To: design team
Subject: kick-off, six-rotor load drone for hire

A rental firm wants its own electric hexacopter. It hires drones out by the day for public address, survey and inspection. The crews change daily, land hard, and throw the machine in a van between jobs. We will build 200 a year.

**Load and flight**
- Payload 10 kg, on a VESA 100 pattern (M4, 100 mm square). Take-off mass is at most 21 kg.
- The firm's own tilting loudspeaker (0.55 kg, four M3 on 24 x 50 mm) must fit in the same place. A forward obstacle radar, 64 mm square, stays on.
- Full thrust at least 1.8 times the weight at 21 kg, for gusts.
- One hour's hover without payload, from two packs the firm already stocks: 22.2 V, 27 Ah, 210 x 65 x 80 mm, 2.5 kg each.
- The aircraft without packs or payload should weigh 4.5 kg, since one person lifts it out of the van.

**Handling**
- Between jobs it must shrink, without tools and standing on its feet, to 750 x 650 mm in plan.
- For freight, with the landing gear and any upright antenna taken off, it must be no more than 600 mm high.
- At least 300 mm clear between the payload mounting and the ground.
- It must survive a 3 g landing at full mass.
- The workshop must be able to replace a damaged arm, complete with its motor, in half an hour with hand tools.

**Environment**
- Outdoors, -20 to 60 °C. Electronics protected to IP54.

**Who makes it**
A small machining and moulding shop with an electronics bench. It cannot cut carbon sheet; carbon parts must be bought ready cut. Wiring and assembly are done by hand.

## Design

**What the brief amounts to**

At 21 kg the weight is 206 N, so each rotor carries 34 N in hover. I size each for 69 N, which is the load case for everything from blade to hub. The other cases are a 3 g landing, 309 N on each of two legs, and rough folding by hand.

**Design decisions**

1. **Propeller size is caught between the hour and the box.** I choose 550 mm propellers on a 1,140 mm circle. Neighbouring axes are then 570 mm apart, with 20 mm between the tips. With 450 mm propellers the ideal hover power rises by 550/450, or 22 %, and the hour would take 0.96 x 1.22 = 1.17 kWh, which leaves almost none of the packs' 1.2 kWh for landing. With 650 mm propellers the arms grow by 100 mm, and the folded height goes from 535 to about 635 mm, over the limit.

2. **The arms fold down.** An arm reaches 464 mm from its hinge, which sits 166 mm from the centre. Laid sideways round the hub, its tip would lie √(166² + 464²) = 493 mm out, nearly 1 m across. Folded down, the arms use the empty height beside the landing gear.

3. **Thrust shuts the hinge, so the latch carries no flight load.** The pin lies 18 mm under the tube's axis. Lift gives 69 N x 0.419 m = 28.9 N m, which presses the arm socket's end face on the root bracket. That contact is about 29 mm over the pin, so face and pin each see about 1 kN. A screwed collar round the joint would work too, but it would carry that moment and a hurried crew can leave it half tight. Here a sprung hook drops behind a barb with a click. It holds the arm's weight, about 1.8 N m, and its jolt on landing.

4. **A released arm needs a brake.** Five disc springs on the hinge pin's end give 600 N and about 1 N m of friction. The pin's length sets their squeeze, so nobody adjusts it. The friction is less than the arm's 1.8 N m, so an arm let go still falls, slowed, and has to be let down by hand. Once folded, its weight and the friction keep it down while the aircraft stands. Thrown on its side in the van, 1.8 N m beats 1 N m and an arm can swing open, so a strap round the folded arms has to be added.

5. **Arm tube: bought carbon, 25 x 23 mm.** At the socket's mouth the moment is 69 x 0.377 = 26 N m. On a section modulus of 435 mm³ that is 60 MPa. The 13 mm hole for the leads sits far out, where the moment is 7.3 N m. Both end fittings also have rivets.

6. **Hub: two plates 40 mm apart.** Each arm's moment becomes a couple of 28.9/0.042 = 690 N between the plates' middles. Since we cannot cut carbon sheet, they are 2 mm phenolic laminate, which is less stiff. At the latch notch and screw holes 26 x 2 mm is left, so 13 MPa. Three posts through the middle prop the upper plate; its buckling round the windows, where the spokes are 11 mm wide, still has to be worked out. Dowels set each 7075 bracket.

7. **Direct drive.** A 6010 motor of 170 rpm/V needs 0.9 N m in laden hover and 1.8 N m at 5,800 rpm. The controller allows 34 A, and 34 x 60/(2π x 170) = 1.9 N m. No-load speed is 170 x 44.4 = 7,550 rpm. Two 688 bearings carry the shaft. The lower one takes the lift against a shoulder; the upper one slides, with a 20 N wave spring beneath it.

8. **Blades fold on posts held at both ends.** Each blade pulls an estimated 1.36 kN at 5,800 rpm. On a post held only at its foot that acts 3.7 mm up and gives 109 MPa. A bridge across the post tops takes about half of it. The blades are glass-filled nylon moulded round stainless bushes.

9. **Packs in series.** Laden hover is estimated at 2.8 kW: 63 A at 44.4 V, but 126 A at 22.2 V, above the main plug's lasting 110 A. The price is that one failed pack stops everything. That would drop the aircraft on people below, and a parachute opens too late in low flight. So the manual's rule, repeated on a label on the canopy, is to keep people at least as far to the side as it flies high; the loudspeaker tilts, and can reach them there. The flight controller is set to land by itself once the two packs together fall to 42 V, 3.5 V a cell. Each arm has its own 40 A fuse.

10. **Leads run inside the arms.** Waves in the tube give 26 mm of slack for folding. A silicone liner covers the socket's edge, and a slit gland seals each root bracket.

11. **Controllers sit on the arms, under the propellers' wash.** Each board lies on a thermal pad in an aluminium tray, under a gasketed cover. This keeps the phase leads short and the heat out of the hub.

12. **Two splayed legs with skids.** At 3 g the moment at a leg socket is 309 N x 0.139 m = 43 N m. That is 130 MPa in the 22 x 20 mm carbon tube. Webs over the sockets lead it into both plates, since 2 mm laminate alone would bend. The cost is that the two side arms come to rest on the legs at 86° instead of 90°.

13. **Rack.** Four hangers carry four rails, the pack tray and, on spacers, the payload plate with its VESA 100 holes. The packs slide out at the rear, past plugs that hang to one side.

**How the pieces are made**

- *Arm sockets and motor mounts (1,200 a year each):* extruded 6061, sawn and milled. The constant section gives barrel, lugs and flange, and milling does the rest.
- *Brackets, latches, trays, propeller hubs and bridges, leg sockets, hangers:* milled, with pocket corners that suit the cutter.
- *Motor base, rotor cap, shaft, pins, sleeve:* turned, some then milled.
- *Blades, ribbed hub sides, canopy, covers, lenses:* injection moulded; the blades are solid, the rest have draft and thin walls.
- *Hub, tray and payload plates:* routed laminate.
- *Glands, liners and foam gaskets:* laser cut from sheet.
- *Bought:* carbon tubes, stators, magnets, bearings, disc and wave springs, plugs, packs, avionics, loudspeaker, radar, printed label.

**Order of assembly**

1. Leg sockets, webs, brackets with their latches, and standoffs go on the lower plate.
2. Distribution board, radio, power module and rack follow.
3. Each arm is built and wired on the bench, its controller cover last.
4. With the hub open, the arm's plugs pass through the bracket. The arm is pinned, its gland fitted and its plug pushed in.
5. Ribbed sides are bedded in sealant, then the upper plate closes the hub.
6. Payload plate, legs, mast and flight controller are fitted, then the canopy and its label.
7. Propellers and packs come last.

For service, eight screws free the canopy, and windows in the upper plate give access to the arm plugs. The root gland must be worked in under the plate's rim, which is the awkward step.

**Check against the brief**

| Target | Verdict |
|---|---|
| 10 kg, VESA 100, within 21 kg | Pattern met; mass to be weighed: 5.2 + 5.0 + 0.1 + 10 = 20.3 kg, of which the 5.2 kg is estimated; the rack's strength under 10 kg is to be tested |
| Loudspeaker and radar fit | Met: the payload plate has M3 holes on 24 x 50 mm, and the 64 mm radar has its own bracket on the pack tray |
| Aircraft 4.5 kg | Missed: about 5.3 kg with rack, avionics and radar, 18 % over, though one person can still lift it. Question to the buyer: may it weigh this? |
| Thrust 1.8 times weight | Met by calculation: 6 x 69 x cos 8° = 410 N, 2.0 times; thrust to be tested |
| One hour's hover | To be tested: 44.4 V x 27 Ah = 1.2 kWh, which at 1,200 W would last exactly an hour, with no reserve. Scaled from laden hover, 10.3 kg draws about 2.8 kW x (10.3/21)^1.5 = 0.96 kW; this is the budget, and it leaves a fifth of the charge. Missed: the flight controller must watch each pack and land before either is empty, but it sees only both together |
| 750 x 650 mm folded, no tools | Met: about 680 x 575 mm, blades laid along the arms first |
| 600 mm high for freight | Met: about 535 mm, with legs and mast off (hex keys needed) |
| 300 mm under the payload mounting | Met: 354 mm under the screw heads, 348 mm with the skid sleeves fully squeezed |
| 3 g landing | To be tested; only the leg tube is worked out above, and the leg sockets, webs, plates, rack and arm latches must follow before release |
| Arm replaced in half an hour | To be tested |
| IP54 electronics | To be tested; hub and controllers are sealed, the motors are open with varnished windings. The regulator, radar and GNSS receiver sit outside and must be bought to IP54 |
| -20 to 60 °C | To be tested, the packs above all: lithium polymer cells are commonly limited to about 60 °C, and in use they run warmer than the air. Question to the buyer: what range are the packs rated for? |

**Open points**

- Watching each pack is missed. The power module measures the two only in series: at 42 V, with one pack still at 23 V, the other is down to 19 V, or 3.2 V a cell. A sensing lead from the link between the packs has to be worked out, with its fuse, its plug, its way into the hub and an input to read it; the model below doesn't have it. This holds up its release.
- So do the buyer's answers on weight and on the packs' temperature range.

The upper plate's buckling and the strap for the folded arms are open too, and so are two weak spots: 0.1 mm of wear at the hinge flanges costs a tenth of the friction, so the manual needs a wear limit; and the side arms' motor mounts rest on bare carbon legs when folded, which need a pad there.

design.py (build123d, millimetres) builds the pieces and their assembly, and ends with product, the parts list, where each made piece names the folder of its shop programs. Its other words: bodies: what moves as one, the first standing still; joins: how the copies of a body hold; joints: a tree, each at 0 in the pose drawn; stops: copies that meet at the end of a range; springs: their two ends; cables: drawn only; order: each copy with the way it comes from, and how far; show: about six seconds of the product at work; beside: lies by the product; carries: the load of its use; yearly: how many are made in a year; spec: the ratings, loads, sizes and flows of such a product; drives: what moves each axis; tools: tool points with their payload; balances: it walks, flies, swims or balances; tolerances: datums, sizes and fits that matter, by piece. Part 1 of 4:

FILE: design.py
"""Folding hexacopter. X runs along the skids toward the radar, Y lies in the plane of the legs."""

import math
from functools import cache

from build123d import *


# Axes
WHEELBASE = 1140
ARM_ANGLES = [30, 90, 150, 210, 270, 330]
DIHEDRAL = 8
HINGE_R, HINGE_Z = 166, 496
TUBE_OVER_PIN = 18
ROTOR_PLANE = 60  # over the tube's axis
FOLD, SIDE_FOLD = 90, 86.2  # the two side arms come to rest on the legs
ROTOR_POSE = [94, 83, 83, 91, 89, 94]  # blades from the line of the arm
SIN, COS = math.sin(math.radians(DIHEDRAL)), math.cos(math.radians(DIHEDRAL))
MOTOR_X = (WHEELBASE / 2 - HINGE_R + (TUBE_OVER_PIN + ROTOR_PLANE) * SIN) / COS

# Threads: pitch and clearance hole
PITCH = {2.5: 0.45, 3: 0.5, 4: 0.7, 5: 0.8}
CLEAR = {2.5: 2.9, 3: 3.4, 4: 4.5}
LEAD_IN = 0.3

# Hub
PLATE = 2
HUB_FLOOR, HUB_GAP = 488, 40  # top of the lower plate, room between the plates
HUB_UNDER, HUB_CEILING, HUB_TOP = HUB_FLOOR - PLATE, HUB_FLOOR + HUB_GAP, HUB_FLOOR + HUB_GAP + PLATE
HUB_APOTHEM, EAR_R, EAR_HALF = 142, 164, 21
POST_R, POST_HALF, POST_D = 126, 34, 5  # standoffs behind each ribbed side
LATCH_SLOT_R, LATCH_SLOT_HALF = 133.5, 4.6
FOLD_NOTCH_R = 159.5
ROOF_OPEN, ROOF_ISLAND, ROOF_SPOKES, ROOF_SPOKE = 106, (-30, 48, 27), (30, 120, 180, 240, 330), 11  # the windows under the canopy: their apothem, what stays of the middle, the spokes
INLET_ANGLE, POWER_GROMMET_R = 240, 112  # the battery leads leave beside the packs' way in and out
BIG_GROMMET, LEAD_GROMMET, COAX_GROMMET = (25, 19, 31), (12, 2.7, 16), (6, 1.3, 7.5)  # hole, bore, flange
FRONT_LEADS, SIDE_LEADS, COAX_AT = [(116, -9), (116, 9)], [(x, -93) for x in (23, 40, 57)], (-20, 122)
VENT_AT, VENT = (-110, 0), (6, 14)  # hole and patch
MAST_AT, MAST_GROMMET = (-25, -133), (-22, -113)
AERIAL_AT, SMA_D, SMA_HOLE = (71, 88), 6.35, 6.5

# Ribbed side
SIDE_R, SIDE_WALL, SIDE_HALF = 138, 1.4, 55.6
RIB_COUNT, RIB_PITCH, RIB_T, RIB_OUT = 16, 7.2, 1.4, 12
SIDE_DRAFT, SIDE_SLEEVE = 0.18, 9  # each wall, over half the height; half the height of the sleeves

# Canopy: the corners of its facets on the +Y side
CANOPY_H, CANOPY_RIM, CANOPY_WALL, CANOPY_INSET = 42, 2.5, 1.25, 0.99
CROWN = [(81, 30), (51, 52), (-28, 52), (-60, 0)]
SKIRT = [(131, 47), (114, 66), (103, 87), (29, 133), (14, 130), (-21, 88), (-117, 53), (-131, 36)]
SHOULDER = (74, 68, 23)
GRILLE_COUNT, GRILLE_PITCH, GRILLE_X = 8, 5, (97, 115)
LABEL, LABEL_X = (100, 50, 0.3), 18  # on the flat of the crown
GASKET, GASKET_FREE, CANOPY_EAR, CANOPY_STOP = 1, 1.5, 3, 5.5  # the stops set the squeeze of the foam

# Root bracket, about the hinge pin
BRACKET_HALF, BRACKET_BACK, BRACKET_FRONT = 20.5, -21, 7.5
FORK_HALF, FORK_PLAY = 13.5, 0.3  # the play is on the side of the pin's collar, which takes it up
BRACKET_LOW, BRACKET_HIGH = HUB_FLOOR - HINGE_Z, HUB_CEILING - HINGE_Z
BRACKET_SCREWS = [(x, y) for x in (-17, -8) for y in (-17, 17)]
DOWEL, BRACKET_DOWELS, DOWEL_SEAT, DOWEL_HOLE = (3, 6), [(-12.5, y) for y in (-10.5, 10.5)], 2.98, 3.05  # pressed into the bracket, a slip fit in the plates
NOSE_LOW, NOSE_BACK, NOSE_HALF, LATCH_ROOM = 18.5, -42.5, 6, -41
SILL_TOP, SILL_GAP, LEAD_WAY_TOP, LEAD_WAY_R, STOP_LOW = -3, 7.5, 22, 4.5, 26  # the arm's lift bears on the face over STOP_LOW
ROOT_GLAND_T, ROOT_LEADS, ROOT_COMMAND = 3, (2.4, 10), 14.5  # the power pair's y and z, the command lead's z
GLAND_LIP, GLAND_GROOVE, GLAND_SLIT = 1, 1.5, 0.3  # the gland sits in a groove between two lips, which shuts its slit
BULKHEAD = BRACKET_BACK + 2 * GLAND_LIP + ROOT_GLAND_T
TONGUE_ROOM = 4.6
CHEEK_WEB, CHEEK_POCKET, PIN_BOSS = 1.1, (0.5, 25.5), (-7.5, 8.5)  # the pocket's floor and roof, the boss's back and top
CHEEK_REBATE, CHEEK_STEP = (-19.5, 16.3), (-18.5, 1.5, 23)  # behind the seat of the ribbed side; back, floor and roof of the pocket's step over the gland's groove
PIN_D, BUSH_D, BUSH_L, LUG_R, LUG_HALF = 6, 8, 8, 6, 12.5
PIN_COLLAR, PIN_HEX, PIN_HEAD, PIN_THREAD, PIN_HOLLOW = 10, 11, 2.2, 10, (7.5, 6)
KEY_DEPTH, KEY_GAP = 2, 0.7  # the slot that keeps the pin's head from turning, and the room under the head for wear
DISC, DISC_COUNT, DISC_FITTED = (12.5, 6.2, 0.7, 1), 5, 0.8  # DIN 2093 A: outside, inside, thickness, free height; in series they give 600 N after 1 mm of travel
PIN_PROUD = DISC_COUNT * DISC_FITTED  # the screw is tightened on the pin's end, so this length sets the friction
LATCH_AT, LATCH_PIN, LATCH_T, LATCH_FLOOR, LATCH_LIFT = (-27, 28), 4, 8, 24.7, 13.9
LATCH_PLAY = 0.05  # between tooth and barb, and as much again at the latch's pin
E_CLIP = (3.2, 7, 0.6)  # DIN 6799: groove, outside, thickness
PIN_END_PLAY = 0.15
LATCH_GROOVE = (12.8, 12, 3.2)  # height over the pivot, width, depth
SPRING_BACK, SPRING_D, SPRING_WIRE, SPRING_FITTED, SPRING_FREE, SPRING_TOP = 7.5, 5, 0.6, 7.5, 10.5, -0.8

# Arm, along the tube from the hinge
TUBE_D, TUBE_WALL, TUBE_START, TUBE_END = 25, 1, 6, MOTOR_X + 20
SOCKET_R, SOCKET_FACE, SOCKET_END, SOCKET_BORE = 13.7, 3, 42, 25.2
KEEL_START, KEEL_HALF = 6.5, 1.25
CABLE_BORE, CABLE_BORE_Z, LINER_BORE = 15, -2, 11
TONGUE_TIP, TONGUE_HALF, BARB, NOTCH_END, NOTCH_FLOOR = -10.5, 4, -4, 2, 11
SOCKET_RIVET, MOUNT_RIVET, RIVET_HOLE = 31, -9, 3.3

# Motor mount, about the rotor's axis on the tube's axis
MOUNT_HALF, MOUNT_TOP, MOUNT_FLANGE, MOUNT_FLANGE_HALF, MOUNT_REACH = 31, 19, 1.8, 21.5, -40
MOUNT_SIDE, MOUNT_R, MOUNT_BORE, MOUNT_LUG, MOUNT_SLIT = 17, 13.5, 25.05, 4.8, 1
FOOT_LOW, FOOT_T, FOOT_HALF, FOOT_WAIST, FOOT_END, FOOT_SLOT = -26, 1.2, 19, 13.5, 28, 21
FOOT_HOLES = [(x, y) for x in (-24.5, 24.5) for y in (-15.5, 15.5)]
MOUNT_RIBS, MOUNT_RIB_T = [-30.4, -17, 0, 17, 30.4], 1.2
MOUNT_SCOOPS, MOUNT_CHAMBER = [(4, 12.9), (7, 11.6), (9.5, 9.7)], 8.7  # from this height, down to this half width; half the hollow under the flange
MOUNT_WINDOWS, WINDOW_HALF = [(-29, -12.5), (12.5, 29)], 7.6  # through the flange, under the motor
PINCH_X, PINCH_Z, PINCH_BOSS, LUG_WEB = [-22, -2, 16, 24], -19.5, 6, 1.4  # between the screws the lugs are thinned to this half width
MOTOR_SCREWS = [(x, y) for x in (-10, 10) for y in (-17.5, 17.5)]
MOTOR_PILOT, PILOT_SEAT = 18.5, 1.2
TONGUE_SCREWS = [(-36, y) for y in (-11, 11)]

# Motor, from its seat
MOTOR_R, BASE_R, BASE_H, BASE_FLOOR, BASE_WALL = 33, 32, 7.5, 1, 0.9
STATOR_R, STATOR_BORE, STATOR_Z, STATOR_H, SLOTS, POLES = 30, 32, 11, 10, 24, 28
BEARING = (8, 16, 5)  # 688
BEARING_Z, BEARING_SEAT, SLIDING_SEAT = (4, 22), 15.985, 16.02  # the lower outer ring is pressed in, the upper one slides
PRELOAD, PRELOAD_GAP = (12.8, 15.6, 1.5), 0.9  # the wave spring under it: inside, outside, free height
SLEEVE_OUT, SHAFT_SHORT = 10, 0.5  # the washer clamps inner rings and sleeve, clear of the shaft's end
TOWER_TOP, TOWER_R = BEARING_Z[1] + BEARING[2], MOTOR_PILOT / 2
SPOKES, STATOR_SEAT, SCREW_BOSS = (6, 1.1), (15.05, 16.5), 2.7  # count and thickness; radii of the seat's inside and of its shoulder
BASE_VENTS = (12, 25.8, 9)  # count, radius, diameter
LEAD_NOTCH = (11, 2)  # width, floor
RING_Z, RING_H, RING_WALL = 10, 14, 1
BASE_RIM = RING_Z - 0.5
CAP_UNDER, CAP_TOP, CAP_R, CAP_SKIN, CAP_GROOVE = 27.5, 34.5, 31.5, 0.9, (28.5, 31.5, 31)
FAN_COUNT, FAN_OUT, FAN_RIB, FAN_VENT = 6, 30.1, 1.1, 2
CAP_BOSS = [(8.3, 0, 12), (6.2, 12.2, 2.8)]  # the corners of a quarter, round the shaft and the propeller's screws
SHAFT_SEAT, SHAFT_PRESS, SHAFT_HEAD = 10, 0.035, 13
PROP_CIRCLE = 10

# Propeller
PROP_D, PIVOT_R, HUB_T, HUB_R, PIVOT_D, PIVOT_PLAY = 550, 21, 3, 14, 8, 0.05
EYE_R, EYE_T, EYE_BUSH, WAVE_GAP, PTFE_T = 13, 6, 10.5, 0.7, 1.6  # the solid root is as thick as it can be moulded, and so is wider
BUSH_GROOVE = (2, 4, 0.2)  # from, to, depth: it keys the bush in the eye
EYE_FLAT = 12.7  # behind the pivot, for the gate
BRIDGE_T, BRIDGE_SEAT, BRIDGE_WAIST, WASHER_SEAT_R = 3, 1.5, 5, 8  # the posts stand in the bridge, which takes half of the blades' pull
BLADE_SPRING = (8.4, 16, 1.1)  # inside, outside, free height
BRIDGE_Z = HUB_T + WAVE_GAP + EYE_T + PTFE_T
PIVOT_TOP = BRIDGE_Z + BRIDGE_SEAT
BLADE_TIP = PROP_D / 2 - PIVOT_R
BLADE_SWING = 99.7  # a folded blade meets the head of a screw
# from the pivot, chord, leading edge ahead of the pivot, blade angle, thickness, rise, and how much of the eye's square section is left.
# The rise is such that the blade's pull balances the moment of its lift at the root
BLADE_ROWS = [(9, 2 * EYE_R, EYE_R, 0, EYE_T, 0, 1), (12, 2 * EYE_R, EYE_R, 0, 5.9, 0, 0.9), (17, 26.5, 13, 2.5, 5.6, 0.2, 0.65), (25, 29, 13.4, 9.5, 5.2, 0.8, 0.35), (35, 35.5, 14.6, 17, 4.8, 1.8, 0.1), (50, 44, 16.5, 20.5, 4.2, 2.6, 0),
              (72, 48, 18, 19, 3.8, 3.2, 0), (100, 46, 18, 16, 3.4, 3.7, 0), (135, 41, 16.5, 13.5, 2.9, 4.4, 0), (170, 34, 14, 11, 2.5, 5.1, 0), (205, 27, 11.5, 9.5, 2.1, 5.7, 0), (230, 22, 9, 8.5, 1.9, 6.1, 0), (245, 18, 6.5, 8, 1.7, 6.3, 0),
              (BLADE_TIP, 11, 1, 8, 1.5, 6.3, 0)]
NOSE_LAND, TAIL_LAND, CAMBER, RIM_CROWN = 0.5, 0.85, 0.025, 0.06  # the lands are crowned by this share of their height

# Speed controller, about its middle on the tube's axis
ESC_X = MOTOR_X - 81.5
TRAY_HALF, TRAY_SIDE, TRAY_WALL, TRAY_LOW, TRAY_UNDER, TRAY_FLOOR, TRAY_TOP = 40.5, 16.5, 1, 8, 13.5, 14.5, 26.9
TRAY_TONGUE, TRAY_SADDLES, SADDLE_RELIEF, TONGUE_GAP, TONGUE_LOW = 50, (-32, 42.5), 0.3, 8, 11
STRAP_X, STRAP_W, STRAP_SCREW, STRAP_EAR, EAR_TOP = -36.5, 8, 17.5, 20.5, 18
RISER_X, RISER_D = -25, 13  # the hole for the leads
PAD_T, BOARD_T, ESC_BOARD = 1, 1.6, (76, 29)
ESC_SCREWS, LEDGE_X = [(-34.5, -11), (34.5, 11)], 31.5
PHASE_Y, PHASE_Z = [-4, 0, 4], 22.5
GLAND_HALF, GLAND_LOW, GLAND_T = 7.5, 19, 2
PHASE_X, BRIDGE_Y, TERMINAL = 19.25, [-10, -1, 8], (4.4, 6.6, 8)  # the screw terminals of the three half bridges
WIRE_Y, WIRE_HOLE, SIGNAL_X, LAMP_X = 2.6, 2.1, RISER_X - 4.6, RISER_X + 4.6
COVER_WALL, COVER_LAP, COVER_EAR = 1.2, 2.5, 2
COVER_POST, COVER_SEAL = 11, 2.2  # the posts set the squeeze of the foam, which is so wide
LAMP_PLUG, LAMP_PLUG_X = (14, 5, 4), 6  # in the tube, from the rotor's axis
CUSHION_ARM, CUSHION_OVER = 10, 0.4  # the foam cross round that plug: the width of its arms, and how much it is squeezed

# Lamp, from the mount's end face
LAMP_R, LAMP_FLANGE, LAMP_SPIGOT, LAMP_SEAT, LAMP_LEAD = 17.5, 2.5, 10, 32.6, 7
LAMP_BOARD = (26, 0, 1)
LENS_H, LENS_SEAT, LENS_WALL, LENS_PRISMS = 13, 1.5, 1.3, 12

# Landing gear
LEG_SPLAY, LEG_D, LEG_MOUTH = 20, 22, (113, 398)  # where the leg leaves its socket
LEG_GRIP, LEG_BLOCK = 40, 25
CLAMP_R, CLAMP_LUG, CLAMP_H = 12.25, 5, 36
LEG_FLOOR, LEG_ROOF_SLOT = 2, (10, 7, 43, 66)  # over the tube's end; width, ends and floor of the slot between the rows of screws
LEG_SCREWS_X, LEG_SCREWS_Y = 8, (93, 134)
WEB_T, WEB_FOOT, WEB_SCREW_ROOM, WEB_CROWN = 6, 5, 5, 3.5
LEG_PINCH = [(16.5, 7), (16.5, 24)]
LEG_SLIT = (32, 18, 25, 1.5)  # the saw's centre at its end, its radius and width
REGULATOR_SCREW = (18, 39)
SKID_Z, SKID_D, SKID_WALL, SKID_L, SLEEVE_D, SLEEVE_BORE, SLEEVE_L = 15, 14, 1, 300, 30, 13.5, 80
SHOE_HEAD, SHOE_TIP, SHOE_SPIGOT = 22, 9, 22  # the tip is round about the skid, so the sleeves give 6 before it touches
SHOE_HOLLOW, SHOE_FLOOR, SHOE_SCREW, SHOE_SPOT = 18, 11.5, 45, (5, 12)  # the set screw slants down from a spot face on the inner side
LEG_L = (LEG_MOUTH[1] - SKID_Z) / math.cos(math.radians(LEG_SPLAY))
COLLAR_DOWN, COLLAR_T, COLLAR_EYE, COLLAR_PINCH = 131, 6, 17, 16.5

# Rack
RAIL_Y, RAIL_Z, RAIL_D, RAIL_L = 75, 384, 12, 296
TOP_RAIL_Z, TOP_RAIL_D, TOP_RAIL_X = 473, 10, (-145, 125)
HANGER_X, HANGER_T, HANGER_SCREWS, HANGER_STUD, HANGER_LOW, HANGER_SLIT = 85, 7, (-5, 11), -15, -10, 2
HANGER_LUG, HANGER_EAR, HANGER_FLUTE = -6, 3.2, (3.6, 2.9)  # under and round the rail's pinch screw; width and depth of the flutes in the stem
DECK_Z, DECK_X, DECK_HALF, FOAM = RAIL_Z + RAIL_D / 2, (-116, 130), 65, 5
PACK, PACK_X, PACK_EDGE = (210, 65, 80), 2, 4
PACK_Z = DECK_Z + PLATE + FOAM
WEBBING_W, WEBBING_T = 22, 1.2
SPACER, PAYLOAD_T = 15, 2.5
PAYLOAD_Z, PAYLOAD_X, PAYLOAD_HALF = RAIL_Z + HANGER_LOW - SPACER - PAYLOAD_T, (-122, 129), 77
SPEAKER_SCREWS = [(x, y) for x in (-2, 22) for y in (-25, 25)]
LOAD_HOLES = [(x, y) for x in (-50, 50) for y in (-50, 50)]  # VESA 100, M4, for a load in the loudspeaker's place
SPEAKER_AXIS, SPEAKER_POSE, SPEAKER_TILT = (-42, 305), 15, (-15, 45)
RADAR, RADAR_TILT, RADAR_BEND_X, RADAR_DROP = (64, 14), 8, 145.5, 45
RADAR_DECK_SCREWS, RADAR_SCREWS, SHEET, BEND_R = [(122, -33), (122, 33)], [(-16, 0), (16, 0)], 2.5, 2.5

# Electrics
MAST_D, MAST_FOOT, MAST_FOOT_D, MAST_NECK, MAST_SOCKET, MAST_SET, MAST_TOP = 4, 27, 14, 10, 14, 20, 678
MAST_SCREWS, MAST_HOLE, MAST_FLAT, RECEIVER_SET = [(0, -4), (0, 4)], 3.2, (0.5, 6), 5  # two screws and two flats clock the compass
MAST_TIES = (46, 124)  # over the plate
PDB_R, PDB_T, PDB_POST, PDB_POSTS = 46, 2, 8, [(42, 0), (42, 120), (26, INLET_ANGLE)]  # the third stands well back from the battery's lands
PDB_Z, ROOF_POST = HUB_FLOOR + PDB_POST, HUB_GAP - PDB_POST - PDB_T  # the posts go on up, and keep the upper plate from buckling
OUTLET_R, OUTLET_PITCH, OUTLET_HOLE = 33, 7.2, 2.7  # XT60PW
INLET_AT, INLET_HOLE = (41, 9), 5  # along INLET_ANGLE, and to each side
QS8, XT90, XT60, XT30 = (46, 25, 12), (24, 21, 10), (16, 15.5, 8), (20, 10, 5)  # the first and the last are mated pairs
ARM_PLUG, SIGNAL, SPEAKER_PLUG = 15, (8, 9, 5), (18, 10, 6)
FC_BOX, FC_PAD, FC_PORT_Z, RADIO_BOX, PMU_BOX = (54, 40, 15), 3, 8, (38, 46, 18), (34, 42, 12)
FC_PORTS = [(0, 14.25), (90, 0), (180, -14.25), (180, 14.25), (270, 14.25), (0, -14.25), (0, 4.75), (0, -4.75), (90, -14.25), (90, 14.25), (270, -14.25)]  # face and place: six arms, payload, radar, radio, power, GNSS
CLIP_R, MAIN_CLIP_T, MAIN_Z, SPARE_Z, CLIP_Y = 76, 6, 521.5, 510.5, 6.5
MAIN_LEAD, ARM_LEAD, CORD, PHASE_LEAD, THIN_LEAD, COAX = 6.5, 3.2, 3, 2.5, 1.8, 1.5
POWER_GLAND_T, MAIN_HOLES, SPARE_HOLES = 3, (2, 4.2), (-5, 2.4)
TAP_R, TAP_Y = 41, 4  # the fused outlets, by angle, side and pitch of their lands
SPARE_TAP, PMU_TAP, REGULATOR_TAP, SPEAKER_TAP = (180, 1, 5), (180, -1, 2.6), (300, -1, 2.6), (300, 1, 2.6)
RADIO_AT, PMU_AT = (60, 78), (120, 78)  # angle, radius
STATION, STATION_TILT = (272, 150, 42), 40
STATIONS = [(700, -48, 69), (-230, 335, -80)]  # x, y, heading

UP, DOWN = (Align.CENTER, Align.CENTER, Align.MIN), (Align.CENTER, Align.CENTER, Align.MAX)


def turned(point, angle):
    """A point of the plan, turned about the origin."""
    v = Vector(*point[:2]).rotate(Axis.Z, angle)
    return v.X, v.Y


def outline(corners):
    """A face through corners (x, y) or (x, y, radius)."""
    runs = []
    for before, here, after in zip([corners[-1], *corners], corners, [*corners[1:], corners[0]]):
        p = Vector(*here[:2])
        a, b = (Vector(*before[:2]) - p).normalized(), (Vector(*after[:2]) - p).normalized()
        r, half = here[2] if len(here) > 2 else 0, math.radians(a.get_angle(b)) / 2
        runs.append((p + a * (r / math.tan(half)), p + (a + b).normalized() * (r / math.sin(half) - r), p + b * (r / math.tan(half))) if r else (p,))
    edges = []
    for run, following in zip(runs, [*runs[1:], runs[0]]):
        if len(run) > 1:
            edges.append(Edge.make_three_point_arc(*run))
        if (following[0] - run[-1]).length > 1e-6:
            edges.append(Edge.make_line(run[-1], following[0]))
    face = Face(Wire(edges))
    return face if face.normal_at().Z > 0 else -face


def both_sides(half):
    """The corners of one side (y > 0), and their mirror images."""
    return [*half, *((c[0], -c[1], *c[2:]) for c in reversed(half) if c[1])]


def rounded(x0, x1, y0, y1, r):
    return outline([(x0, y0, r), (x1, y0, r), (x1, y1, r), (x0, y1, r)])


def prism(faces, plane, start, end, mode=Mode.ADD):
    """Extrudes a face, or several, between two offsets of a plane."""
    extrude([plane.offset(start) * f for f in (faces if isinstance(faces, list) else [faces])], end - start, dir=plane.z_dir, mode=mode)


def spin(corners, mode=Mode.ADD):
    """Revolves the corners (radius, z) about Z."""
    revolve(Plane.XZ * outline(corners), Axis.Z, mode=mode)


def milled(sketch, r):
    """The faces that a cutter of radius r clears of these pockets."""
    return [Face(face.outer_wire().offset_2d(-r).offset_2d(r)) for face in sketch.faces()]


def holes(points, way, d, depth, mode=Mode.SUBTRACT):
    with Locations(*[Plane(p, z_dir=way) for p in points]):
        Cylinder(d / 2, depth, align=UP, mode=mode)


def tapped(points, way, d, depth):
    """Blind tapped holes, with the tap drill's run-out."""
    holes(points, way, d, depth)
    holes(points, way, d - PITCH[d], depth + 2 * PITCH[d])


def lead_in(points, way, d):
    with Locations(*[Plane(p, z_dir=way) for p in points]):
        Cone(d / 2 + LEAD_IN, d / 2, LEAD_IN, align=UP, mode=Mode.SUBTRACT)


def at_z(points, z):
    return [(x, y, z) for x, y in points]


def ring_of(count, radius, start=0):
    return [turned((radius, 0), start + 360 / count * k) for k in range(count)]


# ---------------------------------------------------------------- hub

SIDE_ANGLES = [a - 30 for a in ARM_ANGLES]
POSTS = [turned((POST_R, y), a) for a in SIDE_ANGLES for y in (-POST_HALF, POST_HALF)]
CANOPY_SCREWS = [POSTS[k] for k in (0, 1, 2, 3, 6, 7, 10, 11)]
CORNER_SCREWS = [turned((HINGE_R + x, y), a) for a in ARM_ANGLES for x, y in BRACKET_SCREWS]
WEB_Y, WEB_SPAN = sum(LEG_SCREWS_Y) / 2, (LEG_SCREWS_Y[1] - LEG_SCREWS_Y[0]) / 2
WEB_SCREWS = [(x, s * WEB_Y) for s in (1, -1) for x in (-LEG_SCREWS_X, LEG_SCREWS_X)]
LEG_SCREWS = [(x, y + s * WEB_SPAN) for x, y in WEB_SCREWS for s in (1, -1)]
HANGERS = [(x, s) for s in (1, -1) for x in (HANGER_X, -HANGER_X)]
HANGER_FIXINGS = [[(x, s * (RAIL_Y + y)) for x, s in HANGERS] for y in HANGER_SCREWS]
STUDS = [(x, s * (RAIL_Y + HANGER_STUD)) for x, s in HANGERS]
AERIALS = [(AERIAL_AT[0], s * AERIAL_AT[1]) for s in (1, -1)]
PDB_SCREWS = [turned((r, 0), a) for r, a in PDB_POSTS]
DOWELS = [turned((HINGE_R + x, y), a) for a in ARM_ANGLES for x, y in BRACKET_DOWELS]
POWER_GROMMET, COAX_GROMMETS = turned((POWER_GROMMET_R, 0), INLET_ANGLE), [(COAX_AT[0], s * COAX_AT[1]) for s in (1, -1)]
MAIN_CLIP_AT = turned((CLIP_R, 0), INLET_ANGLE)
FOOT_SCREWS = [(MAST_AT[0] + x, MAST_AT[1] + y) for x, y in MAST_SCREWS]
LOWER_PLATE_SCREWS = POSTS + CORNER_SCREWS + LEG_SCREWS + sum(HANGER_FIXINGS, []) + PDB_SCREWS + [MAIN_CLIP_AT]
UPPER_PLATE_SCREWS = POSTS + CORNER_SCREWS + WEB_SCREWS + PDB_SCREWS


def hub_outline(notch_r, notch_half):
    """The hexagon with an ear, and a notch in it, over each root bracket."""
    root = (HUB_APOTHEM - EAR_HALF / 2) / math.cos(math.radians(30))
    ear = both_sides([(notch_r, notch_half, 2), (EAR_R, notch_half), (EAR_R, EAR_HALF, 2), (root, EAR_HALF, 3)])
    ear = ear[4:] + ear[:4]
    return outline([(*turned(c, a), *c[2:]) for a in ARM_ANGLES for c in ear])


@cache
def make_lower_plate():
    with BuildPart() as plate:
        extrude(hub_outline(FOLD_NOTCH_R, FORK_HALF), PLATE)
        holes(at_z(LOWER_PLATE_SCREWS, 0), (0, 0, 1), CLEAR[3], PLATE)
        holes(at_z(AERIALS, 0), (0, 0, 1), SMA_HOLE, PLATE)  # SMA bulkhead sockets
        holes(at_z(DOWELS, 0), (0, 0, 1), DOWEL_HOLE, PLATE)
        for places, d in ((FRONT_LEADS + SIDE_LEADS, LEAD_GROMMET[0]), (COAX_GROMMETS, COAX_GROMMET[0]), ([POWER_GROMMET], BIG_GROMMET[0]), ([VENT_AT], VENT[0])):
            holes(at_z(places, 0), (0, 0, 1), d, PLATE)
    return plate.part


@cache
def make_upper_plate():
    back, front, half = ROOF_ISLAND
    with BuildSketch() as windows:
        RegularPolygon(ROOF_OPEN, 6, major_radius=False, rotation=30)
        add(outline(both_sides([(x * 0.9, y * 0.9) for x, y in SKIRT])), mode=Mode.INTERSECT)
        Rectangle(4 * ROOF_OPEN, 2 * (WEB_Y - 12), mode=Mode.INTERSECT)
        add(outline(both_sides([(front, 5, 3), (-back, half - 4, 6), (back, half, 6)])), mode=Mode.SUBTRACT)
        add([rounded(0, 150, -ROOF_SPOKE / 2, ROOF_SPOKE / 2, 0).rotate(Axis.Z, a) for a in ROOF_SPOKES], mode=Mode.SUBTRACT)
    with BuildPart() as plate:
        extrude(hub_outline(LATCH_SLOT_R, LATCH_SLOT_HALF), PLATE)
        prism(milled(windows.sketch, 6), Plane.XY, 0, PLATE, Mode.SUBTRACT)
        for places, d in (([MAST_GROMMET], LEAD_GROMMET[0]), (UPPER_PLATE_SCREWS, CLEAR[3]), (DOWELS, DOWEL_HOLE), (FOOT_SCREWS, MAST_HOLE)):
            holes(at_z(places, 0), (0, 0, 1), d, PLATE)
    return plate.part


@cache
def make_ribbed_side():
    high, lean, x, r = HUB_GAP / 2, math.tan(math.radians(30)), POST_R - SIDE_R, POST_D / 2 + 0.15

    def drafted(*levels):
        """A loft from the parting at mid height up to each (z, face), and its mirror image below."""
        return Solid.make_loft([Pos(0, 0, s * z) * f.outer_wire() for s, some in ((-1, levels[:0:-1]), (1, levels)) for z, f in some], ruled=True)

    def rib(y, root, tips):
        return drafted(*[(z, rounded(root, tip, y - t, y + t, 0)) for z, tip in tips for t in [RIB_T / 2 - SIDE_DRAFT * z / high]])

    wall = [outline(both_sides([(d, SIDE_HALF + d * lean - d), (SIDE_WALL - d, SIDE_HALF + (SIDE_WALL - d) * lean - d)])) for d in (0, SIDE_DRAFT * 1.2)]
    outs = [RIB_OUT - 3, RIB_OUT - 1, *[RIB_OUT] * (RIB_COUNT - 4), RIB_OUT - 1, RIB_OUT - 3]
    sleeve = outline(both_sides([(r + RIB_T, 0), (r + RIB_T - SIDE_DRAFT / 2, SIDE_SLEEVE), (r + SIDE_DRAFT / 2, SIDE_SLEEVE), (r, 0)]))
    with BuildPart() as side:
        add(drafted((0, wall[0]), (high, wall[1])))
        add([rib(y, x + r + 0.8, [(0, 0.7), (SIDE_SLEEVE, 0.7)]) for y in (-POST_HALF, POST_HALF)])
        for y in (-POST_HALF, POST_HALF):  # sleeves round the standoffs
            revolve(Pos(x, y) * (Plane.XZ * sleeve), Axis((x, y, 0), (0, 0, 1)))
        add([rib((k - (RIB_COUNT - 1) / 2) * RIB_PITCH, 0.7, [(0, out), (high - 8, out - 2), (high, 4)]) for k, out in enumerate(outs)])
        prism(outline(both_sides([(0.7, SIDE_HALF), (RIB_OUT - 2.5, SIDE_HALF), (RIB_OUT + 0.5, SIDE_HALF - 2 * RIB_PITCH)])), Plane.XY, -RIB_T / 2, RIB_T / 2)
    return side.part


def canopy_form(inset=1.0, drop=0.0, floor=0.0):
    """The faceted solid of the canopy; with inset and drop, the room inside it."""
    crown, skirt = [(*p, CANOPY_H) for p in CROWN], [(*p, CANOPY_RIM) for p in SKIRT]
    t, b, w = crown, skirt, SHOULDER
    half = [(t[0], b[0], t[1]), (t[1], b[0], w), (w, b[0], b[1]), (w, b[1], b[2]), (w, b[2], b[3]), (t[1], w, b[3]), (t[1], b[3], b[4]), (t[1], b[4], b[5]), (t[1], b[5], t[2]), (t[2], b[5], b[6]), (t[2], b[6], t[3]), (t[3], b[6], b[7])]
    facets = [*half, *([(x, -y, z) for x, y, z in f] for f in half), both_sides(crown), both_sides([t[0], b[0]]), both_sides([t[3], b[7]])]
    rim, foot = both_sides(skirt), lambda p: (p[0], p[1], floor + drop)
    facets += [(p, q, foot(q), foot(p)) for p, q in zip(rim, [*rim[1:], rim[0]])] + [[foot(p) for p in rim]]
    return Solid(Shell([Face(Wire.make_polygon([(x * inset, y * inset, z - drop) for x, y, z in f])) for f in facets])).fix()


@cache
def make_canopy():
    slope = (CANOPY_H - CANOPY_RIM) / (SKIRT[0][0] - CROWN[0][0])
    nose = lambda x: CANOPY_H - (x - CROWN[0][0]) * slope
    with BuildPart() as room:
        add(canopy_form(CANOPY_INSET, CANOPY_WALL, -1))
        with Locations(*at_z(CANOPY_SCREWS, -1)):
            Cone(4.7, 5.2, 20, align=UP, mode=Mode.SUBTRACT)
    with BuildPart() as canopy:
        add(canopy_form())
        add(room.part, mode=Mode.SUBTRACT)
        holes(at_z(CANOPY_SCREWS, 0), (0, 0, 1), 9, CANOPY_EAR - 0.6, Mode.ADD)
        with Locations(*at_z(CANOPY_SCREWS, CANOPY_EAR)):
            Cone(3.2, 3.7, 20, align=UP, mode=Mode.SUBTRACT)
        holes(at_z(CANOPY_SCREWS, 0), (0, 0, -1), CANOPY_STOP, GASKET, Mode.ADD)
        holes(at_z(CANOPY_SCREWS, -GASKET), (0, 0, 1), CLEAR[3], GASKET + CANOPY_EAR)
        x0, x1 = GRILLE_X
        groove = outline([(x0, nose(x0) - 0.7), (x1, nose(x1) - 0.7), (x1, nose(x1) + 1), (x0, nose(x0) + 1)])
        prism([Pos(0, 0, (k - (GRILLE_COUNT - 1) / 2) * GRILLE_PITCH) * groove for k in range(GRILLE_COUNT)], Plane.XZ, -1.2, 1.2, Mode.SUBTRACT)
    return canopy.part


@cache
def make_canopy_gasket():
    with BuildPart() as gasket:
        with BuildSketch():
            add(outline(both_sides(SKIRT)))
            add(outline(both_sides([(x * 0.93, y * 0.93) for x, y in SKIRT])), mode=Mode.SUBTRACT)
            with Locations(*CANOPY_SCREWS):
                Circle(4.5)
                Circle(CANOPY_STOP / 2 + 0.1, mode=Mode.SUBTRACT)
            with Locations(*[p for p in WEB_SCREWS if p[0] > 0]):
                Circle(3.1, mode=Mode.SUBTRACT)
        extrude(amount=GASKET_FREE)
    return gasket.part


# ---------------------------------------------------------------- arm fold


def on_arm(x, z):
    """The hub's x at height z over the pin, of the arm's cross plane x."""
    return (x - z * SIN) / COS


def lead_way(over=0, top=LEAD_WAY_TOP):
    return rounded(-FORK_HALF - over, FORK_HALF + FORK_PLAY + over, SILL_TOP - over, top + over, LEAD_WAY_R + over)


def cheek_pocket():
    (floor, roof), (back, top), ear = CHEEK_POCKET, PIN_BOSS, BRACKET_SCREWS[-1][0] + 3.3
    return outline([(BULKHEAD, floor, 4.2), (back, floor, 4.2), (back, top, 3.5), (12, top), (12, 40), (ear, 40), (ear, roof), (BULKHEAD, roof, 5.5)])


def cheek_step():
    back, floor, roof = CHEEK_STEP
    return rounded(back, PIN_BOSS[0], floor, roof, 4.2)


@cache
def make_root_bracket():
    low, high, spring = BRACKET_LOW, BRACKET_HIGH, LATCH_AT[0] - SPRING_BACK
    cheek = [(BRACKET_BACK, low), (BRACKET_FRONT, low, 7), (BRACKET_FRONT, 3, 4), (on_arm(SOCKET_FACE, 8), 8, 6), (on_arm(SOCKET_FACE, high), high), (NOSE_BACK, high), (NOSE_BACK, LEAD_WAY_TOP + 1),
             (spring - 3.5, NOSE_LOW), (spring + 3.5, NOSE_LOW), (spring + 7, LEAD_WAY_TOP, 4.2), (BRACKET_BACK, LEAD_WAY_TOP, 4.2)]
    with BuildPart() as bracket:
        prism(outline(cheek), Plane.XZ, -BRACKET_HALF, BRACKET_HALF)
        for s in (1, -1):  # the nose that carries the latch
            prism(outline([(BRACKET_BACK, s * NOSE_HALF, 3.5), (BRACKET_BACK, s * 30), (-50, s * 30), (-50, s * NOSE_HALF)]), Plane.XY, low, high, Mode.SUBTRACT)
        prism(lead_way(), Plane.YZ, LATCH_AT[0], BULKHEAD, Mode.SUBTRACT)  # the way of the leads
        prism(lead_way(top=STOP_LOW), Plane.YZ, BULKHEAD, 10, Mode.SUBTRACT)
        prism(lead_way(GLAND_GROOVE), Plane.YZ, BRACKET_BACK + GLAND_LIP, BULKHEAD - GLAND_LIP, Mode.SUBTRACT)
        prism(rounded(-FORK_HALF, FORK_HALF + FORK_PLAY, low - 1, 8, 0), Plane.YZ, -LUG_R, 10, Mode.SUBTRACT)  # the fork; its sill stops the folded arm
        prism(rounded(BULKHEAD, 10, -SILL_GAP, SILL_GAP, 3.2), Plane.XY, low, SILL_TOP, Mode.SUBTRACT)
        prism(rounded(LATCH_ROOM, 10, -LATCH_T / 2 - 0.15, LATCH_T / 2 + 0.15, 3.2), Plane.XY, LATCH_FLOOR, high, Mode.SUBTRACT)  # shut toward the hub
        prism(rounded(BULKHEAD, 20, -TONGUE_ROOM, TONGUE_ROOM, 3.2), Plane.XY, STOP_LOW, high, Mode.SUBTRACT)
        holes([(spring, 0, LATCH_AT[1] + SPRING_TOP - SPRING_FITTED)], (0, 0, 1), SPRING_D + 0.5, SPRING_FITTED)
        for s, inside in ((1, FORK_HALF), (-1, FORK_HALF + FORK_PLAY)):
            prism(cheek_pocket(), Plane.XZ, s * BRACKET_HALF, s * (inside + CHEEK_WEB), Mode.SUBTRACT)
            prism(cheek_step(), Plane.XZ, s * BRACKET_HALF, s * CHEEK_REBATE[1], Mode.SUBTRACT)
            prism(rounded(NOSE_BACK, CHEEK_REBATE[0], low - 1, high + 1, 0), Plane.XZ, s * BRACKET_HALF, s * CHEEK_REBATE[1], Mode.SUBTRACT)
            lead_in([(LATCH_AT[0], s * NOSE_HALF, LATCH_AT[1])], (0, -s, 0), LATCH_PIN)
        prism(rounded(-PIN_HEX / 2 - 0.05, PIN_HEX / 2 + 0.05, 2 * low, -2 * low, 0), Plane.XZ, -BRACKET_HALF, KEY_DEPTH - BRACKET_HALF, Mode.SUBTRACT)
        for y, toward, d in ((-BRACKET_HALF, 1, PIN_D), (BRACKET_HALF - KEY_DEPTH, -1, PIN_COLLAR)):
            holes([(0, y, 0)], (0, toward, 0), d, abs(y))
            lead_in([(0, y, 0)], (0, toward, 0), d)
        holes([(LATCH_AT[0], -NOSE_HALF, LATCH_AT[1])], (0, 1, 0), LATCH_PIN, 2 * NOSE_HALF)
        for z, toward in ((high, -1), (low, 1)):
            tapped(at_z(BRACKET_SCREWS, z), (0, 0, toward), 3, 7)
            holes(at_z(BRACKET_DOWELS, z), (0, 0, toward), DOWEL_SEAT, DOWEL[1] + 1)
            lead_in(at_z(BRACKET_DOWELS, z), (0, 0, toward), DOWEL_SEAT)
    return bracket.part


@cache
def make_root_gland():  # it opens at its slit to go round the leads
    (y, z), half = ROOT_LEADS, GLAND_SLIT / 2
    slit = outline([(-y, z - half), (y, z - half), (y, z + half), (half, z + half), (half, BRACKET_HIGH), (-half, BRACKET_HIGH), (-half, z + half), (-y, z + half)])
    return gland(lead_way(GLAND_GROOVE + half) - slit, [((s * y, z), ARM_LEAD) for s in (1, -1)] + [((0, ROOT_COMMAND), THIN_LEAD)], ROOT_GLAND_T)


def socket_section(keel=LUG_HALF):
    """The extrusion: a barrel on a keel."""
    with BuildSketch() as section:
        Circle(SOCKET_R)
        add(rounded(-keel, keel, -TUBE_OVER_PIN - LUG_R - 1.5, 0, 0))
        fillet(section.vertices().filter_by(lambda v: -SOCKET_R < v.Y < -1), 4.2)
        with Locations((0, CABLE_BORE_Z)):
            Circle(CABLE_BORE / 2, mode=Mode.SUBTRACT)
    return section.face()


@cache
def make_arm_socket():
    heel = lambda x: -TUBE_OVER_PIN - (LUG_R + x * SIN) / COS  # meets the bracket's sill when folded
    lug_top, under = LUG_R - TUBE_OVER_PIN, CABLE_BORE_Z + CABLE_BORE / 2
    side = [(TONGUE_TIP, under), (SOCKET_FACE, under, 3.2), (SOCKET_FACE, lug_top, 3.2), (-LUG_R, lug_top, LUG_R - 0.01), (-LUG_R, heel(-LUG_R), LUG_R - 0.01), (8, heel(8), 2), (21, -17.5, 20),
            (SOCKET_END, -17.5), (SOCKET_END, SOCKET_R + 0.5), (TONGUE_TIP + 4, SOCKET_R + 0.5), (TONGUE_TIP, NOTCH_FLOOR)]
    with BuildPart() as socket:
        prism(socket_section(), Plane.YZ, TONGUE_TIP, KEEL_START)
        prism(socket_section(KEEL_HALF), Plane.YZ, KEEL_START, SOCKET_END)
        prism(outline(side), Plane.XZ, -20, 20, Mode.INTERSECT)
        for s in (1, -1):  # the sides of the tongue
            prism(rounded(s * TONGUE_HALF, s * 20, 0, 20, 0), Plane.YZ, TONGUE_TIP, SOCKET_FACE, Mode.SUBTRACT)
        prism(rounded(BARB, NOTCH_END, NOTCH_FLOOR, 20, 0), Plane.XZ, -10, 10, Mode.SUBTRACT)
        holes([(SOCKET_END, 0, 0)], (-1, 0, 0), SOCKET_BORE, SOCKET_END - TUBE_START)  # 0.1 of glue all round the tube
        lead_in([(SOCKET_END, 0, 0)], (-1, 0, 0), SOCKET_BORE)
        holes([(0, -20, -TUBE_OVER_PIN)], (0, 1, 0), BUSH_D, 40)
        for s in (1, -1):
            lead_in([(0, s * LUG_HALF, -TUBE_OVER_PIN)], (0, -s, 0), BUSH_D)
        holes([(SOCKET_RIVET, -20, 0)], (0, 1, 0), RIVET_HOLE, 40)
    return socket.part


@cache
def make_lead_liner():  # keeps the leads off the socket's edge as the arm folds
    return tube(CABLE_BORE - 0.05, LINER_BORE, TUBE_START - SOCKET_FACE)


@cache
def make_latch():
    x, z = LATCH_AT
    roof, tooth = BRACKET_HIGH - z, lambda h: on_arm(BARB + LATCH_PLAY, z + h) - x
    side = [(-10.5, SPRING_TOP), (-4, SPRING_TOP, 2.2), (-2.2, -3, 2.2), (2.2, -3, 2.2), (10, roof + 0.5, 6), (tooth(roof + 0.5), roof + 0.5, 1.1), (tooth(0.8), 0.8), (20.6, 0.8), (23.6, roof), (23.6, 8, 2.2), (27, 10), (27, 21, 2),
            (-5.2, 21, 2), (-5.2, 15), (-3.5, 10, 4), (-3.5, roof, 1.1), (-10.5, roof)]
    height, width, depth = LATCH_GROOVE
    with BuildPart() as latch:
        prism(outline(side), Plane.XZ, -LATCH_T / 2, LATCH_T / 2)
        holes([(0, -LATCH_T, 0)], (0, 1, 0), LATCH_PIN + 0.1, 2 * LATCH_T)
        for s in (1, -1):  # finger grooves
            prism(rounded(-10, 30, height - width / 2, height + width / 2, 0), Plane.XZ, s * LATCH_T / 2, s * (LATCH_T / 2 - depth), Mode.SUBTRACT)
    return latch.part


@cache
def make_latch_spring():
    return tube(SPRING_D, SPRING_D - 2 * SPRING_WIRE, SPRING_FITTED)


def pin_profile(d, head, grip):
    """A headed pin that hangs from z = 0, with the groove for its E-clip."""
    groove, _, thick = E_CLIP
    r, near = d / 2 - 0.015, -grip - PIN_END_PLAY
    far = near - thick - 0.05
    return [(0, 1.5), (head / 2 - 0.4, 1.5), (head / 2, 1.1), (head / 2, 0), (r, 0), (r, near), (groove / 2, near), (groove / 2, far), (r, far), (r, far - 0.85), (d / 2 - 0.5, far - 1.35), (0, far - 1.35)]


LATCH_PIN_PROFILE = pin_profile(LATCH_PIN, 5.5, 2 * NOSE_HALF)
PIN_TIP, PIN_NECK = -FORK_HALF - BRACKET_HALF - PIN_PROUD, BRACKET_HALF - KEY_DEPTH + KEY_GAP - FORK_HALF  # from the collar's face
PIN_PROFILE = [(0, PIN_TIP), (PIN_D / 2 - LEAD_IN, PIN_TIP), (PIN_D / 2 - 0.015, PIN_TIP + LEAD_IN), (PIN_D / 2 - 0.015, 0), (PIN_COLLAR / 2 - LEAD_IN, 0), (PIN_COLLAR / 2 - 0.015, LEAD_IN), (PIN_COLLAR / 2 - 0.015, PIN_NECK),
               (PIN_HEX / 2 + 1, PIN_NECK), (PIN_HEX / 2 + 1, PIN_NECK + PIN_HEAD - 0.6), (PIN_HEX / 2, PIN_NECK + PIN_HEAD), (0, PIN_NECK + PIN_HEAD)]


@cache
def make_hinge_pin():
    """The disc springs under its washer draw the collar against one bush's flange, and the other flange against the far cheek."""
    with BuildPart() as pin:
        spin(PIN_PROFILE)
        with BuildSketch(Plane.XY.offset(PIN_TIP)):
            RegularPolygon(PIN_HEX / 2, 6, major_radius=False)
        extrude(amount=PIN_NECK + PIN_HEAD - PIN_TIP, mode=Mode.INTERSECT)
        holes([(0, 0, PIN_TIP)], (0, 0, 1), 4, PIN_THREAD)
        holes([(0, 0, PIN_TIP)], (0, 0, 1), 4 - PITCH[4], PIN_NECK + PIN_HEAD - PIN_TIP)
        holes([(0, 0, PIN_NECK + PIN_HEAD)], (0, 0, -1), *PIN_HOLLOW)
    return pin.part


@cache
def make_latch_pin():
    with BuildPart() as pin:
        spin(LATCH_PIN_PROFILE)
    return pin.part


@cache
def make_arm_tube():
    with BuildPart() as arm:
        holes([(TUBE_START, 0, 0)], (1, 0, 0), TUBE_D, TUBE_END - TUBE_START, Mode.ADD)
        holes([(TUBE_START, 0, 0)], (1, 0, 0), TUBE_D - 2 * TUBE_WALL, TUBE_END - TUBE_START)
        holes([(x, -TUBE_D, 0) for x in (SOCKET_RIVET, MOTOR_X + MOUNT_RIVET)], (0, 1, 0), RIVET_HOLE, 2 * TUBE_D)
        holes([(ESC_X + RISER_X, 0, 0)], (0, 0, 1), RISER_D, TUBE_D)
    return arm.part


# ---------------------------------------------------------------- motor pod


def mount_section(bore=MOUNT_BORE, sole=FOOT_LOW):
    """The extrusion: flange, ribs, clamp ring, lugs and foot."""
    under, foot = MOUNT_TOP - MOUNT_FLANGE, FOOT_LOW + FOOT_T
    right = [(MOUNT_FLANGE_HALF, MOUNT_TOP), (MOUNT_FLANGE_HALF, under), (MOUNT_SIDE, under), (MOUNT_SIDE, -2), (10.5, -8), (MOUNT_LUG, -8), (MOUNT_LUG, foot), (FOOT_HALF, foot), (FOOT_HALF, sole)]
    with BuildSketch() as chamber:
        add(rounded(-MOUNT_CHAMBER, MOUNT_CHAMBER, 0, under, 0))
        Circle(MOUNT_R, mode=Mode.SUBTRACT)
        fillet(chamber.vertices(), 1)
    with BuildSketch() as section:
        add(outline([*right, *((-y, z) for y, z in reversed(right))]))
        Circle(MOUNT_R)
        add(chamber.sketch, mode=Mode.SUBTRACT)
        Circle(bore / 2, mode=Mode.SUBTRACT)
    return section.face()


def mount_pockets():
    return [(a + MOUNT_RIB_T / 2, b - MOUNT_RIB_T / 2) for a, b in zip(MOUNT_RIBS, MOUNT_RIBS[1:])]


def lug_pockets():
    ends = [-2 * MOUNT_HALF, *PINCH_X, 2 * MOUNT_HALF]
    return [(a + PINCH_BOSS / 2, b - PINCH_BOSS / 2) for a, b in zip(ends, ends[1:]) if b - a > 2 * PINCH_BOSS]

@cache
def make_motor_mount():
    under = MOUNT_TOP - MOUNT_FLANGE
    flange = both_sides([(MOUNT_HALF, MOUNT_SIDE), (19, MOUNT_SIDE, 5), (14, MOUNT_FLANGE_HALF, 4), (-14, MOUNT_FLANGE_HALF, 4), (-19, MOUNT_SIDE, 5), (MOUNT_REACH, MOUNT_SIDE, 4)])
    foot = both_sides([(FOOT_END, FOOT_HALF, 2), (21, FOOT_HALF, 3), (15, FOOT_WAIST, 6), (-15, FOOT_WAIST, 6), (-21, FOOT_HALF, 3), (-FOOT_END, FOOT_HALF, 2)])
    with BuildPart() as mount:
        prism(mount_section(), Plane.YZ, -MOUNT_HALF, MOUNT_HALF)
        for face, z0, z1 in ((flange, under, MOUNT_TOP), (foot, FOOT_LOW, FOOT_LOW + FOOT_T)):
            prism(rounded(-50, 50, -30, 30, 0), Plane.XY, z0, z1, Mode.SUBTRACT)
            prism(outline(face), Plane.XY, z0, z1)
        prism(rounded(-50, 50, FOOT_LOW, 0, 0), Plane.XZ, -MOUNT_SLIT / 2, MOUNT_SLIT / 2, Mode.SUBTRACT)
        for s in (1, -1):
            for low, half in ((-16, MOUNT_R), *MOUNT_SCOOPS):
                prism([rounded(x0, x1, low, under, 2.2) for x0, x1 in mount_pockets()], Plane.XZ, s * half, s * 30, Mode.SUBTRACT)
            prism([rounded(x0, x1, FOOT_LOW + FOOT_T, -MOUNT_R - 0.5, 2.2) for x0, x1 in lug_pockets()], Plane.XZ, s * LUG_WEB, s * 30, Mode.SUBTRACT)
        prism([rounded(x0, x1, -WINDOW_HALF, WINDOW_HALF, 3.2) for x0, x1 in MOUNT_WINDOWS], Plane.XY, under, MOUNT_TOP, Mode.SUBTRACT)
        lead_in([(-MOUNT_HALF, 0, 0)], (1, 0, 0), MOUNT_BORE)
        holes([(x, 0, PINCH_Z) for x in PINCH_X], (0, 1, 0), CLEAR[3], MOUNT_LUG)
        holes([(x, 0, PINCH_Z) for x in PINCH_X], (0, -1, 0), 3, MOUNT_LUG)
        holes([(MOUNT_RIVET, -20, 0)], (0, 1, 0), RIVET_HOLE, 40)
        holes(at_z(MOTOR_SCREWS + TONGUE_SCREWS, under), (0, 0, 1), CLEAR[3], MOUNT_FLANGE)
        holes(at_z(FOOT_HOLES, FOOT_LOW), (0, 0, 1), CLEAR[3], FOOT_T)
        prism([rounded(-FOOT_SLOT, FOOT_SLOT, s * (MOUNT_LUG + 0.7), s * (FOOT_WAIST - 1.8), 2.9) for s in (1, -1)], Plane.XY, FOOT_LOW, FOOT_LOW + FOOT_T, Mode.SUBTRACT)
        holes([(0, 0, MOUNT_TOP)], (0, 0, -1), MOTOR_PILOT + 0.1, PILOT_SEAT)
        holes([(0, 0, MOUNT_TOP)], (0, 0, -1), 2 * WINDOW_HALF, MOUNT_FLANGE)
    return mount.part


SPRING_SEAT, WAIST_R = BEARING_Z[1] - PRELOAD_GAP, 7
WAIST_RELIEF = (8.1, BEARING_Z[0] + BEARING[2] + 1.5, SPRING_SEAT - 1.2)  # radius, from, to
BASE_PROFILE = [(BEARING[1] / 2 + LEAD_IN, -1), (MOTOR_PILOT / 2 - 0.1, -1), (MOTOR_PILOT / 2, -0.9), (MOTOR_PILOT / 2, 0), (BASE_R - 0.5, 0), (BASE_R, 0.5), (BASE_R, BASE_RIM), (STATOR_SEAT[1], BASE_RIM),
                (STATOR_SEAT[1], STATOR_Z), (STATOR_BORE / 2 - 0.025, STATOR_Z), (STATOR_BORE / 2 - 0.025, STATOR_Z + STATOR_H - LEAD_IN), (STATOR_BORE / 2 - LEAD_IN, STATOR_Z + STATOR_H), (TOWER_R, STATOR_Z + STATOR_H),
                (TOWER_R, TOWER_TOP), (BEARING[1] / 2 + LEAD_IN, TOWER_TOP), (SLIDING_SEAT / 2, TOWER_TOP - LEAD_IN), (SLIDING_SEAT / 2, SPRING_SEAT), (WAIST_R, SPRING_SEAT), (WAIST_R, BEARING_Z[0] + BEARING[2]),
                (BEARING_SEAT / 2, BEARING_Z[0] + BEARING[2]), (BEARING_SEAT / 2, -1 + LEAD_IN)]


@cache
def make_motor_base():
    relief, low, high = WAIST_RELIEF
    with BuildSketch() as moat:
        Circle(BASE_R - BASE_WALL)
        Circle(STATOR_SEAT[1], mode=Mode.SUBTRACT)
        with Locations(*[Rot(0, 0, math.degrees(math.atan2(y, x))) * Pos(math.hypot(x, y) / 2, 0) for x, y in MOTOR_SCREWS]):
            SlotCenterToCenter(math.hypot(*MOTOR_SCREWS[0]), 2 * SCREW_BOSS, mode=Mode.SUBTRACT)
        fillet(moat.vertices().filter_by(lambda v: abs(v.Y) > 5 and math.hypot(v.X, v.Y) < STATOR_SEAT[1] + 0.01), 3.2)
    with BuildSketch() as cells:  # between the bearings' tube and the stator's seat
        Circle(STATOR_SEAT[0])
        Circle(TOWER_R, mode=Mode.SUBTRACT)
        with PolarLocations(STATOR_SEAT[0], SPOKES[0]):
            Rectangle(STATOR_SEAT[0], SPOKES[1], mode=Mode.SUBTRACT)
        fillet(cells.vertices(), 2.2)
    with BuildPart() as base:
        spin(BASE_PROFILE)
        spin([(0, low), (relief, low), (relief, high), (0, high)], Mode.SUBTRACT)
        spin([(STATOR_SEAT[1], BASE_H), (BASE_R - BASE_WALL, BASE_H), (BASE_R - BASE_WALL, BASE_RIM), (STATOR_SEAT[1], BASE_RIM)], Mode.SUBTRACT)
        prism(moat.face(), Plane.XY, BASE_FLOOR, BASE_H, Mode.SUBTRACT)
        prism(rounded(-40, -25, -LEAD_NOTCH[0] / 2, LEAD_NOTCH[0] / 2, 0), Plane.XY, LEAD_NOTCH[1], BASE_RIM, Mode.SUBTRACT)
        holes(at_z(MOTOR_SCREWS, 0), (0, 0, 1), 3, BASE_H)
        count, radius, d = BASE_VENTS  # they let the cooling air in
        holes(at_z(ring_of(count, radius, 180 / count), 0), (0, 0, 1), d, BASE_FLOOR)
        extrude(cells.sketch, STATOR_Z + STATOR_H, dir=(0, 0, 1), mode=Mode.SUBTRACT)
    return base.part


RING_PROFILE = [(MOTOR_R - RING_WALL, 0), (MOTOR_R - 0.2, 0), (MOTOR_R, 0.2), (MOTOR_R, RING_H), (MOTOR_R - RING_WALL, RING_H)]


@cache
def make_rotor_ring():
    with BuildPart() as ring:
        spin(RING_PROFILE)
    return ring.part


RING_TOP = RING_Z + RING_H
CAP_PROFILE = [(SHAFT_SEAT / 2, CAP_UNDER), (FAN_OUT, CAP_UNDER), (FAN_OUT, RING_TOP + 3), (FAN_OUT + 0.9, RING_TOP + 2), (FAN_OUT + 0.9, RING_TOP - 2), (MOTOR_R - RING_WALL - 0.15, RING_TOP - 2), (MOTOR_R - RING_WALL - 0.025, RING_TOP - 1.7),
               (MOTOR_R - RING_WALL - 0.025, RING_TOP), (MOTOR_R, RING_TOP), (MOTOR_R, RING_TOP + 1), (CAP_R, RING_TOP + 3), (CAP_R, CAP_GROOVE[0]), (CAP_GROOVE[2], CAP_GROOVE[0]), (CAP_GROOVE[2], CAP_GROOVE[1]),
               (CAP_R, CAP_GROOVE[1]), (CAP_R, CAP_TOP - 0.8), (CAP_R - 0.8, CAP_TOP), (SHAFT_SEAT / 2 + LEAD_IN, CAP_TOP), (SHAFT_SEAT / 2, CAP_TOP - LEAD_IN)]
PROP_SCREWS = [turned((PROP_CIRCLE, 0), a) for a in (70, 110, 250, 290)]  # between the blades' eyes
FAN_VENTS = [(x, y, (CAP_GROOVE[0] + CAP_GROOVE[1]) / 2) for x, y in ring_of(2 * FAN_COUNT, CAP_GROOVE[2], 90 / FAN_COUNT)]


@cache
def make_rotor_cap():
    with BuildSketch() as fan:  # the ribs between the pockets pump the air out through the rim
        Circle(FAN_OUT)
        add(outline(both_sides([*CAP_BOSS, *((-x, y, r) for x, y, r in reversed(CAP_BOSS))])), mode=Mode.SUBTRACT)
        with PolarLocations(FAN_OUT / 2, FAN_COUNT, 180 / FAN_COUNT):
            Rectangle(FAN_OUT + 2, FAN_RIB, mode=Mode.SUBTRACT)
    with BuildPart() as cap:
        spin(CAP_PROFILE)
        prism(milled(fan.sketch, 2.2), Plane.XY, CAP_UNDER, CAP_TOP - CAP_SKIN, Mode.SUBTRACT)
        holes(at_z(PROP_SCREWS, CAP_UNDER), (0, 0, 1), 3, CAP_TOP - CAP_UNDER)
        with Locations(*[Plane(p, z_dir=(*p[:2], 0)) for p in FAN_VENTS]):
            Cylinder(FAN_VENT / 2, 5, mode=Mode.SUBTRACT)
    return cap.part


SHAFT_END, SHAFT_SCREW, SHAFT_THREAD, SHAFT_DRILL = BEARING_Z[0] + SHAFT_SHORT, 5, 11, 30
SHAFT_PROFILE = [(0, SHAFT_END), (BEARING[0] / 2 - LEAD_IN, SHAFT_END), (BEARING[0] / 2, SHAFT_END + LEAD_IN), (BEARING[0] / 2, TOWER_TOP), (SHAFT_SEAT / 2 - LEAD_IN, TOWER_TOP), ((SHAFT_SEAT + SHAFT_PRESS) / 2, TOWER_TOP + 0.5),
                 ((SHAFT_SEAT + SHAFT_PRESS) / 2, CAP_TOP), (SHAFT_HEAD / 2, CAP_TOP), (SHAFT_HEAD / 2, CAP_TOP + 1.7), (SHAFT_HEAD / 2 - LEAD_IN, CAP_TOP + 2), (0, CAP_TOP + 2)]
BEARING_SLEEVE = (SLEEVE_OUT, BEARING[0] + 0.1, BEARING_Z[1] - BEARING_Z[0] - BEARING[2])


@cache
def make_motor_shaft():
    with BuildPart() as shaft:
        spin(SHAFT_PROFILE)
        holes([(0, 0, SHAFT_END)], (0, 0, 1), SHAFT_SCREW, SHAFT_THREAD)
        holes([(0, 0, SHAFT_END)], (0, 0, 1), SHAFT_SCREW - PITCH[SHAFT_SCREW], SHAFT_DRILL)
    return shaft.part


@cache
def make_bearing_sleeve():
    return tube(*BEARING_SLEEVE)
